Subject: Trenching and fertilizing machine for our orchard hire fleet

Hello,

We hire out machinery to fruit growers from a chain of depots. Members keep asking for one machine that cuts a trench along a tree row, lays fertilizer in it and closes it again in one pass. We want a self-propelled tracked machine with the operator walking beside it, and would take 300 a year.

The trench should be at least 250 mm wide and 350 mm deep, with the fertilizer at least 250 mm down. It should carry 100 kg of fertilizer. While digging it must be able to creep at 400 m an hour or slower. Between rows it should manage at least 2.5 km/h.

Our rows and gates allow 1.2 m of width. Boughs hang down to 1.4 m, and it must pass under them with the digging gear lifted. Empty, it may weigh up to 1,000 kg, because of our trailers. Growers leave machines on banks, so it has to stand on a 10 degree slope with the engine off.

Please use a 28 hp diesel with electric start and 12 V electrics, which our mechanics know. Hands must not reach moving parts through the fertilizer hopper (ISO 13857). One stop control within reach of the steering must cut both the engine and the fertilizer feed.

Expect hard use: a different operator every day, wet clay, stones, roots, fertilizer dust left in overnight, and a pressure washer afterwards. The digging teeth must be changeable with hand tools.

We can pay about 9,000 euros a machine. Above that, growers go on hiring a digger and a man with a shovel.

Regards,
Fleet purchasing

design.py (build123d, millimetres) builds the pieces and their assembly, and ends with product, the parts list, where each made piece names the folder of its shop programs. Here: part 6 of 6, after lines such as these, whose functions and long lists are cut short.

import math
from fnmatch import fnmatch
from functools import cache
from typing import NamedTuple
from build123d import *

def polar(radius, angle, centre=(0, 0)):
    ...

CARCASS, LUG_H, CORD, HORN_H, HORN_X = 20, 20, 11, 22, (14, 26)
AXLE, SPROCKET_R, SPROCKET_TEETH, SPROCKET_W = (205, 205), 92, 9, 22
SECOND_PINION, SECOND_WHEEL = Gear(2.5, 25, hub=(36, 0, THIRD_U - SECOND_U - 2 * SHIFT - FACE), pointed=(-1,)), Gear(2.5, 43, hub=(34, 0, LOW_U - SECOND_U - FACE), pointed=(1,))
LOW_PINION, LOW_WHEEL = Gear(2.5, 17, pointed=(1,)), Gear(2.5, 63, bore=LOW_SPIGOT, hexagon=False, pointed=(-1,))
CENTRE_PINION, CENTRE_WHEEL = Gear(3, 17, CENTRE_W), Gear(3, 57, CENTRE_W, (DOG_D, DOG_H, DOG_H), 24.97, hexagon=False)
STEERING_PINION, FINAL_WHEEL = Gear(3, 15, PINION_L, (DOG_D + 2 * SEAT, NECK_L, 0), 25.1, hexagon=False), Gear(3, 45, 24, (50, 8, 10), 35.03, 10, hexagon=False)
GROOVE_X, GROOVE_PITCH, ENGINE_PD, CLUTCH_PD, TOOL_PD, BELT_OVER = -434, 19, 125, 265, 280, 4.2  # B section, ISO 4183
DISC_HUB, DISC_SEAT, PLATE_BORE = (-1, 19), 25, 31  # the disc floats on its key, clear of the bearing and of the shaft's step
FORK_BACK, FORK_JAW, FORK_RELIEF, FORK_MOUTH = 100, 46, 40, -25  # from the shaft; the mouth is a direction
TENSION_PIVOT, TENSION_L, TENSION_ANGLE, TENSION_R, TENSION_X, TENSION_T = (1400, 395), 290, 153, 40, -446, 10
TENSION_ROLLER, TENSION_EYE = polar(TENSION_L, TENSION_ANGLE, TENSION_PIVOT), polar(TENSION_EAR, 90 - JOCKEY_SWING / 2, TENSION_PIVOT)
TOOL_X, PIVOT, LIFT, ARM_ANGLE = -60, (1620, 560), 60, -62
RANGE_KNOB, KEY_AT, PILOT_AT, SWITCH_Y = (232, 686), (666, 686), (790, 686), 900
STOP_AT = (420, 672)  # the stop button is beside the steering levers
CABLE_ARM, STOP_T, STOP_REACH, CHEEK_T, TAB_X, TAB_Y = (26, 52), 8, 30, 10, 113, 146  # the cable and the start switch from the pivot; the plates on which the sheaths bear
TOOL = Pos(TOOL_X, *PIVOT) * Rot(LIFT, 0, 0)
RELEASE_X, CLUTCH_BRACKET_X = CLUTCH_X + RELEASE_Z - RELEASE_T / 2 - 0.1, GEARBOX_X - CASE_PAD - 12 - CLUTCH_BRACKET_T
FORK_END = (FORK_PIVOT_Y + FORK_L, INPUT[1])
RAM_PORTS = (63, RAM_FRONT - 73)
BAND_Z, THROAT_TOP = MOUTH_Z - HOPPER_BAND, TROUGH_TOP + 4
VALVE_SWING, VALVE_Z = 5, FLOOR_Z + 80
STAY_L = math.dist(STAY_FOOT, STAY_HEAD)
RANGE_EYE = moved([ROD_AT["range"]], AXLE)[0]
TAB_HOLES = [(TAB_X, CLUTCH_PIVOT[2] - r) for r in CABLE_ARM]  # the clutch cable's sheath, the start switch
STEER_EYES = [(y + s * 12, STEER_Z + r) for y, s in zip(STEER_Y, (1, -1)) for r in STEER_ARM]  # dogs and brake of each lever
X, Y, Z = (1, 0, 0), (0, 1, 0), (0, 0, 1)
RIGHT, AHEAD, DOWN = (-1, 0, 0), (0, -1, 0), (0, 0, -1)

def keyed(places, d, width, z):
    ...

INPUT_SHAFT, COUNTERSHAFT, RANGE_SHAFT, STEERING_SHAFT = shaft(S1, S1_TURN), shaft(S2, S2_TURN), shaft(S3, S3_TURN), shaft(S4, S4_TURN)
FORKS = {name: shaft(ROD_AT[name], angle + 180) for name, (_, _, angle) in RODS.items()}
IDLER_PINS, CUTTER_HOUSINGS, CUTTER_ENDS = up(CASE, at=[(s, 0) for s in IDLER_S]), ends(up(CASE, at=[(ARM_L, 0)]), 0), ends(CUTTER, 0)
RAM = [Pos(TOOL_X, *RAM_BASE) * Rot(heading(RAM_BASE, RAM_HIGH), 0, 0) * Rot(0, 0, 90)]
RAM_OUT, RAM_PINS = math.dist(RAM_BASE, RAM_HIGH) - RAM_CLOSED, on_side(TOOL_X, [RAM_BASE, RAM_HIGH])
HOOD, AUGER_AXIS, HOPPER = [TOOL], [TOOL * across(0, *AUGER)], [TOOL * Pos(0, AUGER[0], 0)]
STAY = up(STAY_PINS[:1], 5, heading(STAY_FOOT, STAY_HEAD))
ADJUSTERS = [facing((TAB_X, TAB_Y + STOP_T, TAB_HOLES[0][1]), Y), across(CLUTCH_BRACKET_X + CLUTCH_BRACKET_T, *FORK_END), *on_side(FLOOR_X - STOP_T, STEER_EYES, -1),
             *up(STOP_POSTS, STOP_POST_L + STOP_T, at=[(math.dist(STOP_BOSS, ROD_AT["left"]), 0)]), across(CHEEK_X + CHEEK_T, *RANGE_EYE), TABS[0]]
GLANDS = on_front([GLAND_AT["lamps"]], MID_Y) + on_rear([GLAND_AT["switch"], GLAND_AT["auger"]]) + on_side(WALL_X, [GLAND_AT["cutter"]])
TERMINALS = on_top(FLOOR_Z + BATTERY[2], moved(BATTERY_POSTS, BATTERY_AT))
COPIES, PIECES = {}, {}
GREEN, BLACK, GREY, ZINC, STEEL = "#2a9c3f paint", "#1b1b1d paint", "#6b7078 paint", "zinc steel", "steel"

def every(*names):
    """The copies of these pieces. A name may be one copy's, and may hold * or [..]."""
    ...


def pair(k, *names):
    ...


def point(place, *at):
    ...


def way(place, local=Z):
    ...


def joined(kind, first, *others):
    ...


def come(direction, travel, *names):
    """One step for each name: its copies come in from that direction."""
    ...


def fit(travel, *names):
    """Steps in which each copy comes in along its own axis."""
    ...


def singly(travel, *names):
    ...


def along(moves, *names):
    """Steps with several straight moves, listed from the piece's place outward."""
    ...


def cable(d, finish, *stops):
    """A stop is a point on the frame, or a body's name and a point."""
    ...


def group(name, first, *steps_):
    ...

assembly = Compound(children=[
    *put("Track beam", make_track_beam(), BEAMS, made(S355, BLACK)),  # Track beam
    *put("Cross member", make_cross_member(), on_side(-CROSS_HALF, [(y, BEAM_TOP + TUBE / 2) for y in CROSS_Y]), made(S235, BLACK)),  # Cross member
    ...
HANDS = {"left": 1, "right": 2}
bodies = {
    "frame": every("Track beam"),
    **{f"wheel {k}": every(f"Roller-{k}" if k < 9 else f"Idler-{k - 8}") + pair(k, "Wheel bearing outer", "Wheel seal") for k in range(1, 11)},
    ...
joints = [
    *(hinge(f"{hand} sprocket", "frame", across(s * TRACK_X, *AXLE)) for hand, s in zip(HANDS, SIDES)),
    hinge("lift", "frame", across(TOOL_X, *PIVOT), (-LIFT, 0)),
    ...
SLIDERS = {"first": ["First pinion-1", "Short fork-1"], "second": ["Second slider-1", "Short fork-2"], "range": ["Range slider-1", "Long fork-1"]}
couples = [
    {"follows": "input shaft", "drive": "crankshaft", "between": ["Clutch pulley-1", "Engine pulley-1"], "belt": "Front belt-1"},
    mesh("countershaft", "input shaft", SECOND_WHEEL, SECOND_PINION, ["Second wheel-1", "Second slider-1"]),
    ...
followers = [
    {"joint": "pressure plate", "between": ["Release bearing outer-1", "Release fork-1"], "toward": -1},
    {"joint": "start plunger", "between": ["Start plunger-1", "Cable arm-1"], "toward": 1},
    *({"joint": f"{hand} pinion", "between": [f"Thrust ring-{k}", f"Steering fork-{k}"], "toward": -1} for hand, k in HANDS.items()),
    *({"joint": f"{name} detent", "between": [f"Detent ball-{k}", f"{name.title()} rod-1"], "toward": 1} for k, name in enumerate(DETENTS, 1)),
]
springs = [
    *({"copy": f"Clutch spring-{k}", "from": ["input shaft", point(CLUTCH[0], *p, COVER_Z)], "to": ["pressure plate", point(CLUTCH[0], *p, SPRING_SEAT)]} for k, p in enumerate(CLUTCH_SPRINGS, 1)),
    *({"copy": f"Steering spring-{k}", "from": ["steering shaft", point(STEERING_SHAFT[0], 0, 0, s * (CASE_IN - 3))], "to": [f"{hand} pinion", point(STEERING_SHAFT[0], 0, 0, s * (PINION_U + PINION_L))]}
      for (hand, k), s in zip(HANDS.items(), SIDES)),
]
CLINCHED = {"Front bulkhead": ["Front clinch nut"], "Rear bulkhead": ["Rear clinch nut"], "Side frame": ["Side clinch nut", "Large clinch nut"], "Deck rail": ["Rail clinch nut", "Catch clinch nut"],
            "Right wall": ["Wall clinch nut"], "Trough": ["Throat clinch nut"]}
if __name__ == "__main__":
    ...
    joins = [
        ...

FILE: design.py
        *joined("press", "Jockey roller-1", "Jockey bearing outer"), *joined("press", "Clutch pulley-1", "Pulley bearing outer"), *joined("clamp", "Battery-1", "* terminal"),
        *(j for k in range(1, 11) for j in joined("press", f"Roller-{k}" if k < 9 else f"Idler-{k - 8}", *pair(k, "Wheel bearing outer", "Wheel seal"))),
        ["Range slider-1", "Low wheel-1", "press"], ["Second slider-1", "Third pinion-1", "press"], *joined("press", "Reverse idler-1", "Reverse wheel", "Reverse bush"),
        *(j for k in range(1, 5) for j in joined("press", f"Tool idler-{k}", *pair(k, "Idler bearing outer"))),
        *([f"{a}-{k}", f"{b}-{k}", "press"] for k in (1, 2) for a, b in (("Pivot housing", "Pivot bush"), ("Cutter housing", "Cutter seal"), ("Steering pinion", "Thrust ring"))),
        *(j for hand, k in HANDS.items() for j in joined("press", f"{hand.title()} axle housing-1", f"Axle seal-{k}", f"Outboard bearing outer-{k}")),
    ]

    def axle_group(hand, k):
        out, back = (X, RIGHT) if k == 1 else (RIGHT, X)
        return group(f"{hand} axle", f"{hand.title()} axle housing", *come(back, 450, f"{hand.title()} half axle"), *fit(70, f"Inboard bearing *-{k}"), *fit(130, f"Outboard bearing *-{k}"),
                     *come(out, 120, f"Seal sleeve-{k}", f"Axle seal-{k}"), {"put": every(f"Brake plate-{k}", f"{hand.title()} brake arm"), "from": list(out), "travel": 120},
                     *fit(110, f"Brake screw-[{4 * k - 3}-{4 * k}]"), *fit(60, f"Sprocket key-{k}", f"Final key-{k}"), *fit(110, f"Sprocket-{k}", f"Large end washer-{k + 2}", f"End bolt-{k + 2}"))

    def case_steps(hand, k):
        out, back = (X, RIGHT) if k == 1 else (RIGHT, X)
        return [*fit(150, f"{hand.title()} bearing *"), *come(out, 120, f"@{hand} axle"), *singly(35, f"Housing bolt-[{4 * k - 3}-{4 * k}]"), *come(back, 100, f"Final wheel-{k}", f"Large end washer-{k}", f"End bolt-{k}")]

    TO_LEFT, TOOL_UP, TOOL_BACK = 620, way(TOOL), way(TOOL, Y)
    # Each weldment is welded and painted whole before anything is screwed to it; where a weld comes later in this list, that is only its place in the way in
    order = [
        {"put": ["Track beam-1", "Track beam-2"]},
        *come(Z, 200, "Cross member", "Tension lug", "* brace", "Frame rail", "Frame tie", "Engine bed", "Jack lug", "Tower", "Ram foot", "Gearbox stay"), *come(AHEAD, 60, "* saddle"), *come(DOWN, 70, "Rail sleeve"),
        *come(Z, 150, "Idler plate"), *come(DOWN, 70, "Track guide"), *fit(20, "Guide bolt"),
        *(s for k in range(1, 11) for s in (group(f"wheel {k}", f"Roller-{k}" if k < 9 else f"Idler-{k - 8}", *come(X, 140, f"Wheel axle-{k}"),
                                                   *(s for n in (2 * k - 1, 2 * k) for s in fit(40, f"Wheel bearing *-{n}", f"Wheel spacer-{n}") + come(X if n % 2 else RIGHT, 20, f"Wheel seal-{n}"))),)),
        *(s for k in range(1, 9) for s in come(DOWN, 120, f"@wheel {k}") + fit(40, f"Axle bolt-{2 * k - 1}", f"Axle bolt-{2 * k}")),
        *(s for k in (1, 2) for s in (group(f"yoke {k}", f"Idler yoke-{k}", *come(AHEAD, 20, f"Tension stud-{k}"), *come(AHEAD, 90, f"Tension nut-{k}"), *come(Y, 150, f"@wheel {8 + k}"),
                                             *fit(40, f"Axle bolt-{15 + 2 * k}", f"Axle bolt-{16 + 2 * k}")), *come(Y, 250, f"@yoke {k}"), *come(AHEAD, 50, f"Tension nut-{k + 2}"))),
        *(axle_group(hand, k) for hand, k in HANDS.items()),
        group("left half", "Left case", *case_steps("left", 1), *fit(30, "Oil plug-1", "Breather plug", "Drain plug")),
        *(group(f"{hand} pinion", f"Steering pinion-{k}", *come((RIGHT, X)[k - 1], 20, f"Thrust ring-{k}")) for hand, k in HANDS.items()),
        group("steering", "Steering shaft", *come(X, 150, "Centre wheel"), *come(X, 120, "Steering fork-1", "@left pinion", "Steering spring-1", "Spring washer-1"),
              *come(RIGHT, 120, "Steering fork-2", "@right pinion", "Steering spring-2", "Spring washer-2"), *come(X, 320, "Steering rod")),
        group("second cluster", "Second slider", *come(X, 20, "Third pinion")),
        group("range cluster", "Range slider", *come(RIGHT, 20, "Low wheel")),
        group("reverse cluster", "Reverse idler", *come(RIGHT, 35, "Reverse wheel"), *fit(25, "Reverse bush")),
        *(group(f"{name} fork", f"{name.title()} rod", *come(RIGHT, 260, fork), *come(way(FORKS[name][0], X), 120, gear if name == "first" else f"@{name} cluster")) for name, (gear, fork) in SLIDERS.items()),
        group("pressure plate", "Pressure plate", *fit(60, "Clutch pin"), *fit(90, "Clutch spring", "Clutch cover", "Release bearing *", "Release circlip")),
        group("clutch pulley", "Clutch pulley", *fit(80, "Pulley bearing *-1"), *come(RIGHT, 40, "Bearing spacer-9", "Pulley bearing *-2")),
        group("clutch bracket", "Clutch bracket", *come(RIGHT, 30, "Fork lug"), *fit(20, "Cable adjuster-2")),
        group("release fork", "Pivot sleeve-6", *come(Y, 30, "Release fork")),
        group("gearbox", "Right case", *case_steps("right", 2), *fit(30, "Case dowel", "Diamond pin"), *fit(300, "Clutch tube"),
              *come(X, 260, "Range shaft", "Range spacer", "Centre pinion", "Range circlip"), *come(X, 320, "@steering"), *come(X, 280, "Countershaft", "Long counter spacer", "@reverse cluster", "Reverse pin"),
              *come(X, TO_LEFT, "Input shaft"), *fit(170, "Input bearing *", "Input circlip"), *come(X, 340, "@first fork"), *come(X, 480, "First wheel", "Second wheel"), *come(X, TO_LEFT, "@second fork", "Low pinion", "@range fork",
              "Short counter spacer", "Third wheel", "@left half"), *singly(130, "Case bolt"), *singly(260, "Rod seal"), *singly(70, "Stop post", "Steering stop", "Stop bolt"), *singly(30, "Cable adjuster-[78]"),
              *come(RIGHT, 300, "@clutch bracket"), *fit(150, "Tube bolt"), *come(AHEAD, 60, "Detent*"), {"put": ["Pump-1", "Pump shaft-1"], "from": list(X), "travel": 40}, *fit(100, "Pump bolt"),
              *come(RIGHT, 150, "@pressure plate"), *along([way(keyed(INPUT_SHAFT, DISC_SEAT, 8, 0)[0], (0, 0, 4.2)), (-60, 0, 0)], "Clutch key"), *come(RIGHT, 150, "Clutch disc", "@clutch pulley", "Small end washer-1", "Small end bolt-1"), *fit(30, "Clutch bolt"),
              *come((0, *polar(1, FORK_MOUTH + 180)), 120, "@release fork"), *fit(55, "Pivot screw-6")),
        *come(AHEAD, 450, "@gearbox"), *come(AHEAD, 200, "U-bolt"), *fit(25, "Saddle nut"), *fit(45, "Gearbox bolt"),
        {"put": every("Track"), "in_place": "wound"},  # each is levered over its wheels with the idler slid forward
        {"put": every("Engine block", "Engine crankshaft", "Engine tank", "Engine cooler", "Engine starter"), "from": list(Z), "travel": 500},
        *along([(0, 0, 60), (0, -60, 0), (0, 0, 500)], "Engine bolt-1", "Engine bolt-3"), *along([(0, 0, 57), (0, 650, 0)], "Engine bolt-2", "Engine bolt-4"),
        *singly(28, "Engine nut-[13]"), *along([(0, 0, -27), (0, -62, 0), (0, 0, -300)], "Engine nut-2", "Engine nut-4"), *fit(40, "Jack screw", "Stop solenoid"),
        {"put": every("Ram barrel", "Ram rod"), "from": way(RAM[0], X), "travel": 650}, *fit(75, "Ram pin-1"), *fit(12, "Ram circlip-1"), *fit(15, "Ram valve"),
        group("clutch lever", "Pivot sleeve-7", *come(AHEAD, 30, "Clutch lever"), *fit(20, "Cable arm-1")),
        group("gimbal", "Pivot sleeve-2", *come(RIGHT, 30, "Short lug-3")),
        group("gear lever", "Pivot sleeve-3", *fit(30, "Gear lever")),
        *(group(f"{hand} lever", f"Pivot sleeve-{3 + k}", *fit(40, f"Steering arm-{k}", f"{hand.title()} steering lever")) for hand, k in HANDS.items()),
        *(group(sheet.lower(), sheet, *fit(10, *nuts_)) for sheet, nuts_ in CLINCHED.items()),
        group("body", "Mid bulkhead", *come(X, 300, "@side frame"), *come(Z, 200, "@deck rail"), *come(RIGHT, 50, "@right wall", "Guard post", "Short lug-1", "Tapped tab-1"), *come(AHEAD, 50, "@front bulkhead"),
              *come(Y, 100, "@rear bulkhead"), *come(DOWN, 130, "Steering plate", "Long lug", "Clutch cheek", "Clutch tab"), *come(Y, 60, "Front guard", "Short lug-2", "Cable adjuster-10"),
              *come(Z, 320, "Short lug-[45]"), *come(AHEAD, 30, "Stay post", "Bracket", "Bracket bolt", "Bracket screw"), *fit(20, "Bracket nut", "Bracket screw nut", "Cable adjuster-[3-69]"),
              *come(Y, 40, "@gimbal"), *fit(55, "Pivot screw-2"), *come(Z, 250, "@gear lever"), *fit(55, "Pivot screw-3"), *come(AHEAD, 60, "Oil tank"), *fit(25, "Tank bolt", "Tank nut"),
              {"put": every("Stay tube", "Stay rod"), "from": list(AHEAD), "travel": 30}, *fit(30, "Stay screw-1", "Gland", "Gland nut"),
              *along([(0, 0, 30), (-6, 0, 0), (0, 0, 300)], "Battery tray"), *come(Z, 320, "Battery", "Battery strap", "* terminal", "Fuse box", "Regulator", "Speed controller", "Valve *", "Foot bolt", "Strap bolt")),
        *come(Z, 600, "@body"), *singly(85, "Body bolt-[12]"), *along([(0, 0, 130), (50, 0, 0), (0, 0, 400)], "Body bolt-3", "Body bolt-4"), *singly(25, "Body nut"),
        *along([(0, 0, 4), (0, 130, 0), (0, 0, 200)], "First shift plate"), *along([(0, 0, -4), (0, 130, 0), (0, 0, 200)], "Second shift plate"), *fit(30, "Shift bolt"),
        *(s for hand, k in HANDS.items() for s in along([(60, 0, 0), (0, 0, 280)], f"@{hand} lever") + fit(50, f"Pivot screw-{3 + k}")),
        *along([(0, -40, 0), (0, 0, -200)], "Start *"), *fit(30, "Panel nut-8", "Cable adjuster-1"), *along([(0, -12, 0), (0, 0, -200)], "@clutch lever"), *fit(60, "Clutch screw"),
        *(group(f"tool idler {k}", f"Tool idler-{k}", *come(X, 60, f"Idler pin-{k}", f"Idler shim-{k}"), *(s for n in (2 * k - 1, 2 * k) for s in fit(40, f"Idler bearing *-{n}", f"Bearing spacer-{n}"))) for k in range(1, 5)),
        *(group(f"cutter housing {k}", f"Cutter housing-{k}", *come(way(CUTTER_HOUSINGS[k - 1]), 20, f"Cutter seal-{k}"), *come(way(CUTTER_HOUSINGS[k - 1], DOWN), 30, f"Cutter shim-{k}", f"Cutter bearing cup-{k}")) for k in (1, 2)),
        *(group(f"cutter ring {k}", f"Cutter hub-{k}", *fit(40, f"Cutter ring-{k}")) for k in (1, 2)),
        group("pivot shaft", "Right trunnion", *come(X, 480, "Pivot shaft"), *fit(70, "Pinion bearing *", "Pivot bearing *")),
        group("cutter shaft", "Cutter shaft", *come(X, 150, "Tool wheel", "Cutter bearing cone-1"), *come(RIGHT, 120, "Cutter bearing cone-2")),
        group("share", "Share", *come(X, 60, "Share sole")),
        group("tool", "Case back", *come(X, 60, "Case band-1", "Case band-2", "Ram lug", "Hood lug", "Share seat", "Case flange"), *come(RIGHT, 70, "@pivot shaft"),
              *fit(50, "Case post", "Tool pinion", "Small end washer-2", "Small end bolt-2"),
              *come(RIGHT, 40, "@cutter housing 2"), *come(X, 170, "@cutter shaft"), *(s for k in range(1, 5) for s in come(X, 80, f"@tool idler {k}")),
              *come(X, 120, "Case gasket", "Case cover", "@cutter housing 1", "Left trunnion"), *fit(120, "Trunnion bolt"), *fit(40, "Trunnion nut", "Cover bolt", "Idler bolt", "Cutter housing bolt", "Oil plug-2"),
              *come(RIGHT, 60, "@share"), *fit(30, "Share bolt"), *fit(80, "Wear sleeve"), *come(X, 70, "@cutter ring 1"), *come(RIGHT, 70, "@cutter ring 2"), *fit(40, "Large end washer-[56]", "End bolt-[56]"),
              *come(X, 70, "* blade-[1-4]"), *come(RIGHT, 70, "* blade-[5-8]"), *fit(30, "Blade bolt")),
        *come(Y, 300, "@tool"), *(group(f"pivot housing {k}", f"Pivot housing-{k}", *fit(50, f"Pivot bush-{k}")) for k in (1, 2)),
        *come(X, 60, "@pivot housing 1"), *come(RIGHT, 330, "@pivot housing 2"), *fit(40, "Tower bolt"), *fit(75, "Ram pin-2"), *fit(12, "Ram circlip-2"),
        *fit(80, "Tool pulley", "Small end washer-3", "Small end bolt-3"), *fit(130, "Engine pulley", "Pulley bolt"),
        group("jockey", "Jockey roller", *fit(40, "Jockey bearing *-1"), *fit(50, "Bearing spacer-10", "Jockey bearing *-2")),
        group("tension arm", "Pivot sleeve-1", *fit(30, "Tension arm", "Jockey axle"), *come(RIGHT, 70, "@jockey", "Small end washer-4", "Small end bolt-4")), *come(RIGHT, 110, "@tension arm", "Pivot screw-1"),
        {"put": every("* belt"), "in_place": "wound"},  # laid on slack, with the engine slid forward and the jockey roller down
        *come(RIGHT, 130, "Air cleaner", "Silencer"), *fit(30, "Pipe bolt"),
        group("auger", "Auger tube", *fit(20, "Auger disc"), *come(X, 500, "Auger shaft"), *come(X, 220, "Left flight"), *come(RIGHT, 230, "Right flight")),
        group("chute", "Chute cheek-2", *come(X, 100, "Chute floor", "Chute roof", "Chute cheek-1"), *come(way(TOOL, AHEAD), 50, "Chute shoe")),
        group("hood", "Hood side-2", *come(X, 60, "Hood arc", "Hood tube"), *come(way(TOOL, (0, *polar(1, -45))), 560, "@chute"), *come(TOOL_UP, 80, "@trough"), *come(TOOL_UP, 20, "Outlet cap"),
              *come(X, 250, "Hood arm-2", "Hood arm-1", "Hood side-1"), *come(way(TOOL, DOWN), 100, "Flap", "Flap strip"), *fit(30, "Flap bolt"), *fit(12, "Flap nut"),
              *come(X, 480, "@auger"), *fit(70, "Auger end plate", "End plate bolt"), *singly(15, "End plate nut-[1245]"),
              *(s for n, x in ((3, -15), (6, 15)) for s in along([(x, 0, 0), [400 * v for v in TOOL_BACK]], f"End plate nut-{n}")), *fit(60, "Auger key"), *come(X, 50, "Auger bearing *"), *come(RIGHT, 70, "Auger motor *"), *fit(60, "Auger bolt"), *fit(20, "Set screw")),
        *along([[230 * v for v in TOOL_UP], (0, 0, 600)], "@hood"), *fit(70, "Hood bolt"), *fit(30, "Hood nut"),
        group("splash board", "Splash board", *come(X, 30, "Left cheek"), *come(RIGHT, 30, "Right cheek")),
        group("hopper", "Hopper front", *come(TOOL_BACK, 50, "Hopper rear"), *come(X, 50, "Hopper left end"), *come(RIGHT, 50, "Hopper right end"), *come(TOOL_UP, 260, "Hopper grid"), *come(TOOL_UP, 50, "@splash board"), *fit(20, "Board bolt"), *singly(12, "Board nut-[1-3]"),
              *(s for n, x in ((4, -60), (5, -60), (6, 60), (7, 60)) for s in along([(x, 0, 0), [140 * v for v in TOOL_BACK], [400 * v for v in TOOL_UP]], f"Board nut-{n}"))),
        *along([(-130, 0, 0), (0, -60, 0)], "Nose"), *come(X, 70, "Nose filler"), *come(Z, 330, "Lever strip"), *fit(20, "Nose bolt", "Strip bolt"), *fit(60, "Lamp [bl]*"), *singly(45, "Lamp screw"),
        *fit(80, "Pull *-2", "Dose *"), *singly(65, "Panel nut-[67]"), {"put": every("Cutter lever", "Cutter lever base"), "from": list(Y), "travel": 40}, *fit(20, "Lever bolt"), *fit(45, "Cable take-up"),
        *come(X, 320, "Side cover"), *fit(20, "Side bolt", "Large side bolt"), *fit(40, "Clutch knob"),
        group("deck", "Deck", *come(Z, 50, "Gate")), *along([(-1.5, 0, 82), (-6, 0, 120)], "@deck"), *fit(20, "Deck bolt"), *come(Z, 25, "Hook shim", "Parking hook", "Hook spring", "Hook screw"),
        group("rear cover", "Rear cover", *come(X, 30, "Catch keeper"), *come(DOWN, 30, "Tapped tab-2"), *come(Z, 30, "Handle"), *fit(20, "Handle bolt", "Cover screw", "Cover nut")),
        group("bonnet", "Bonnet", *come(Z, 160, "Visor"), *come(RIGHT, 30, "Bullet *"), *come(Z, 160, "@rear cover", "Lid", "Hinge * leaf"),
              {"put": ["Cover seal-1"], "in_place": "wound"},  # stuck on round the opening, with the cover swung open
              *fit(20, "Hinge screw", "Hinge nut"), *fit(80, "Pull *-1", "Key *", "Light *", "Pilot lamp", "Emergency *", "Lock [bp]*"), *fit(70, "Panel nut-[1-59]"),
              *come(DOWN, 30, "Lock cam", "Lock screw"), *fit(15, "Clip screw", "Clip nut")),
        *come(Z, 200, "@bonnet"), *singly(15, "Bonnet bolt"), *along([(0, -30, 0), (0, 0, -500)], "Stay screw-2"), {"put": every("Catch base", "Catch strap"), "from": list(X), "travel": 40}, *fit(15, "Catch screw"),
        *fit(90, "Gear knob", "* grip"),
        *come(TOOL_UP, 80, "@hopper"), *along([[-15 * v for v in TOOL_BACK], (150, 0, 0)], "Throat bolt-5"), *singly(15, "Throat bolt-[1-46]"),
        group("guard", "Guard plate", *come(X, 20, "Lower guard rim", "Upper guard rim")), *come(RIGHT, 130, "@guard"), *fit(25, "Guard bolt"),
    ]

    # Supply: one 12 V rail from the 70 Ah battery (300 A fuse on its plus post), charged with up to 20 A by the flywheel generator through the regulator (30 A fuse).
    # Minus goes to the engine block and to the fuse box's bar. Key switch (20 A fuse): its run terminal feeds the oil lamp, the light switch with both lamps (6 A, 10 A fuse)
    # and the stop button (15 A fuse); its start terminal reaches the starter's solenoid only through the start switch (clutch lifted) and the cutter lever's switch (lever down).
    # Stop button: one break contact in series with the stop solenoid (2 A), whose spring shuts the fuel off, as it does with the key off; the other in the speed controller's feed.
    # Auger motor, 10 A: the 20 A PWM controller, set by the dose knob; after a stop it runs again only once the knob has been at zero. Sensor: the engine's oil pressure switch, to the pilot lamp. No encoders.
    # Oil: tank, pump, valve, the check valve on the cylinder with a pipe on to its rod end, and back to the tank.
    WIRE, LIVE, HOSE = "black plastic", "#c0281e plastic", "black rubber"
    PLUS, MINUS = (point(terminal, 20, 0, 25) for terminal in TERMINALS)
    KEY, BUTTON = (147, *KEY_AT), (143, *STOP_AT)

    def leaving(k):
        """Out through a cable adjuster, from the bare wire's side."""
        return [point(ADJUSTERS[k - 1], 0, 0, z) for z in (-STOP_T - 3, 26, 31)]

    def entering(k):
        return leaving(k)[::-1]

    def gland(k):
        """Through a gland, from its nut's side."""
        return [point(GLANDS[k - 1], 0, 0, z) for z in (-13, -9, 26, 31)]

    def brake_end(hand, side):
        return [(side * 320.6, 238, 264), (side * 320.6, 226, 264), (side * 320.6, 213, 264), (f"{hand} brake", (side * 320.6, 160, 260))]

    def on_tool(*at):
        return "lift", point(TOOL, *at)

    cables = [
        cable(5, WIRE, ("clutch lever", (TAB_X, 120, TAB_HOLES[0][1])), *leaving(1), (110, 290, 425), (70, 385, 490), (0, *FORK_END), *entering(2), ("release fork", (RELEASE_X + 7, *FORK_END))),
        cable(5, WIRE, ("left lever", (226, *STEER_EYES[0])), *leaving(3), (155, 275, 400), (175, 205, 335), (165, 158, 292), *entering(7), ("left rod", (66, 150, 286))),
        cable(5, WIRE, ("right lever", (226, *STEER_EYES[2])), *leaving(5), (130, 385, 398), (40, 420, 365), (-150, 420, 360), (-250, 310, 345), (-280, 215, 330), (-281, 170, 320), *entering(8), ("right rod", (-206, 156, 317))),
        cable(5, WIRE, ("left lever", (229, *STEER_EYES[1])), *leaving(4), (150, 298, 455), (150, 304, 380), (200, 300, 330), (245, 295, 315), (285, 285, 278), (316, 262, 266), *brake_end("left", 1)),
        cable(5, WIRE, ("right lever", (229, *STEER_EYES[3])), *leaving(6), (130, 388, 450), (40, 430, 378), (-150, 430, 372), (-250, 350, 335), (-285, 292, 280), (-316, 262, 266), *brake_end("right", -1)),
        cable(5, WIRE, ("range knob", (127, *RANGE_KNOB)), (100, *RANGE_KNOB), (62, 200, 675), (70, 140, 640), (150, 125, 570), (192, 130, 505), (186, 145, 464), *entering(9), ("range rod", (81, *RANGE_EYE))),
        cable(5, WIRE, ("cutter lever", (330, 1513.8, 392)), (330, 1513.8, 445), (330, 1513.8, 570), (330, 1513.8, 590), (310, 1510, 645), (230, 1502, 680), (0, 1500, 690), (-300, 1508, 680),
              (-355, 1528, 662), *gland(4)[::-1], (-444, 1540, 638), (-446, 1550, 545), (-446, 1538, 499), *entering(10), ("tension arm", (TENSION_X, TENSION_EYE[0] + 13, TENSION_EYE[1]))),
        cable(5, WIRE, ("throttle knob", (400, 1439, 570)), (400, 1400, 570), (330, 1250, 580), (230, 950, 595), (170, 810, 560), (130, 790, 532), (101, 790, 530)),
        cable(16, HOSE, (30, 372, 621), (36, 370, 595), (85, 345, 545), (98, 305, 522), (98, 285, 521)),
        cable(14, HOSE, (133, 232, 521), (155, 234, 521), (200, 300, 520), (208, 452, 520), (205, 800, 500), (260, 945, 500), (321, 999, 455), (323, 1002, 424)),
        cable(14, HOSE, (367, 1002, 424), (365, 1000, 460), (300, 930, 565), (195, 800, 598), (128, 600, 650), (124, 452, 652), (105, 395, 672), (85, 372, 684), (61, 372, 684)),
        cable(14, HOSE, (323, 1078, 424), (321, 1080, 455), (265, 1110, 495), (130, 1170, 430), (30, 1200, 388), ("ram", point(RAM[0], RAM_PORTS[0] + 15, -21, 55))),
        cable(14, HOSE, (367, 1078, 424), (365, 1082, 460), (310, 1140, 505), (150, 1215, 440), (30, 1230, 392), ("ram", point(RAM[0], RAM_PORTS[0] + 45, -21, 55))),
        cable(10, ZINC, *(("ram", point(RAM[0], x, 0, z)) for x, z in ((RAM_PORTS[0] + 63, 55), (RAM_PORTS[1] - 30, 62), (RAM_PORTS[1] - 4, 56), (RAM_PORTS[1], 41)))),
        cable(10, LIVE, PLUS, (275, 802, 588), (205, 850, 575), (150, 990, 440), (20, 1066, 412), (-130, 1072, 412), (-184, 1072, 415)),
        cable(10, WIRE, MINUS, (272, 586, 590), (200, 600, 592), (140, 635, 548), (101, 640, 540)),
        cable(6, LIVE, PLUS, (288, 803, 585), (305, 850, 565), (338, 905, 450), (340, 912, 389)),
        cable(6, WIRE, MINUS, (276, 595, 585), (245, 700, 575), (250, 850, 555), (295, 930, 440), (300, 938, 389)),
        cable(8, WIRE, (305, 912, 389), (303, 910, 420), (240, 860, 520), (150, 760, 620), (100, 690, 675), (120, *KEY_AT), KEY),
        cable(5, WIRE, KEY, (124, 662, 682), (120, 610, 615), (195, 500, 565), (205, 452, 555), (165, 380, 510), (132, 290, 395), (115, 215, 373), (TAB_X, 180, 372)),
        cable(5, WIRE, KEY, (125, 670, 680), (130, 800, 610), (240, 1100, 540), (275, 1380, 430), *gland(2), (290, 1540, 420), (317, 1540, 420)),
        cable(5, WIRE, KEY, (125, 668, 686), (110, 720, 670), (120, 900, 560), (90, 1060, 420), (-130, 1088, 420), (-184, 1084, 420)),
        cable(4, WIRE, KEY, (125, 670, 688), (110, 740, 692), (125, 786, 687), (147, 790, 686)),
        cable(4, WIRE, (147, 790, 686), (125, 792, 684), (115, 815, 640), (118, 830, 560), (101, 832, 540)),
        cable(4, WIRE, KEY, (122, 672, 692), (100, 780, 705), (120, 896, 688), (144, 900, 686)),
        cable(6, WIRE, (144, 900, 686), (120, 895, 682), (105, 820, 660), (150, 600, 610), (162, 500, 591), *gland(1), (145, 300, 625), (105, 110, 670), (84, 55, 681), (82, 27, 681)),
        cable(6, WIRE, (78, 27, 681), (74, 55, 683), (20, 80, 690), (-270, 80, 690), (-324, 55, 683), (-328, 27, 681)),
        cable(6, WIRE, (310, 1190, 381), (308, 1188, 410), (230, 1130, 440), (170, 950, 420), (125, 880, 480), (101, 878, 500)),
        cable(6, WIRE, (350, 1190, 381), (352, 1186, 410), (410, 1130, 440), (412, 980, 440), (358, 940, 415), (355, 938, 389)),
        cable(6, WIRE, (320, 938, 389), (318, 936, 420), (235, 880, 545), (160, 740, 610), (148, 540, 672), (148, 452, 676), (134, 432, 676), BUTTON),
        cable(4, WIRE, BUTTON, (130, 430, 682), (138, 452, 683), (140, 560, 678), (165, 760, 600), (182, 845, 540), (163, 856, 525)),
        cable(6, WIRE, BUTTON, (134, 432, 668), (148, 452, 666), (150, 540, 660), (168, 740, 598), (240, 950, 550), (320, 1300, 470), (360, 1352, 415), (360, 1352, 386)),
        cable(4, WIRE, (400, 1459, 490), (400, 1430, 488), (375, 1370, 440), (361, 1341, 405), (360, 1340, 386)),
        cable(6, WIRE, (360, 1328, 386), (356, 1328, 415), (250, 1380, 470), (0, 1410, 520), (-125, 1430, 538), (-149, 1460, 540), *gland(3), on_tool(-92, -20, 56), on_tool(-92, 40, 62), on_tool(-130, 150, -30),
              on_tool(-225, 250, -170), on_tool(-254, 400, -235), on_tool(-254, 495, -210), on_tool(-254, 500, -177)),
    ]

    TRAIN = [(SECOND_PINION, SECOND_WHEEL), (LOW_PINION, LOW_WHEEL), (CENTRE_PINION, CENTRE_WHEEL), (STEERING_PINION, FINAL_WHEEL)]
    CREEP = ENGINE_PD / CLUTCH_PD * math.prod(a.teeth / b.teeth for a, b in TRAIN) * math.radians(SPROCKET_R + CORD)  # mm a degree of the crankshaft, in second low

    product = {
        "name": "Tracked orchard trenching and fertilizing machine",
        "yearly": 300,
        "pieces": PIECES,
        "bodies": bodies,
        "joins": joins,
        "joints": joints,
        "loops": [{"between": ["ram rod", "lift"], "at": point(RAM_PINS[1]), "axis": list(X)}, {"between": ["stay rod", "rear cover"], "at": point(STAY[0], STAY_L, 0, 0), "axis": list(Y)}],
        "couples": couples,
        "followers": followers,
        "springs": springs,
        "cables": cables,
        "order": order,
        # The tracks slip at about 330 N m each (half of 8 kN, grip 0.8), far under what the low gears could give: the gearbox is sized for that.
        # The cutter's train is sized for the engine's whole torque, 605 N m at the cutter. To park or to start, both steering levers are hooked at full brake, with their dogs out.
        "drives": [
            {"joint": "crankshaft", "by": ["Engine block-1", "Engine crankshaft-1"], "rated": 90, "peak": 105, "speed": 13200},  # both tracks and the cutter follow it
            {"joint": "lift", "by": ["Ram barrel-1", "Ram rod-1"], "rated": 3400, "peak": 4700, "speed": 14, "brake": True},  # 100 and 140 bar; the check valve on the barrel holds it, even if a hose bursts
            {"joint": "auger", "by": ["Auger motor case-1", "Auger motor hub-1"], "rated": 12, "peak": 25, "speed": 360},
        ],
        "tools": [{"on": "Trough-1", "at": point(HOPPER[0], 0, 0, BAND_Z), "payload_kg": 100}],
        "rolls": {"along": list(AHEAD), "wheels": []},  # it runs on its two tracks, not on wheels
        "digs": every("* blade", "Blade bolt", "Cutter ring", "Cutter hub", "Cutter housing*", "Cutter s[eh]a*", "Wear sleeve", "Share*", "Case back", "Case band", "Case flange", "Case cover", "Cover bolt", "Chute *", "Flap"),
        "show": [
            {"light": True, "seconds": 0.3},
            {"move": {"valve lever": -VALVE_SWING}, "seconds": 0.3},
            {"move": {"lift": -LIFT, "crankshaft": 2400, "roll": 2400 * CREEP}, "seconds": 1.8},
            {"move": {"valve lever": 0}, "seconds": 0.2},
            {"move": {"crankshaft": 24000, "auger": 900, "roll": 24000 * CREEP}, "seconds": 2.6, "steady": True},
            {"move": {"lift": 0, "valve lever": VALVE_SWING}, "seconds": 1.5},
        ],
        "spec": {"size": [None, 1000, None], "grams": 750000, "volts": 12, "loads": [*({"joint": f"{hand} sprocket", "newton_metres": 330} for hand in HANDS), {"joint": "cutter", "newton_metres": 605}]},
    }
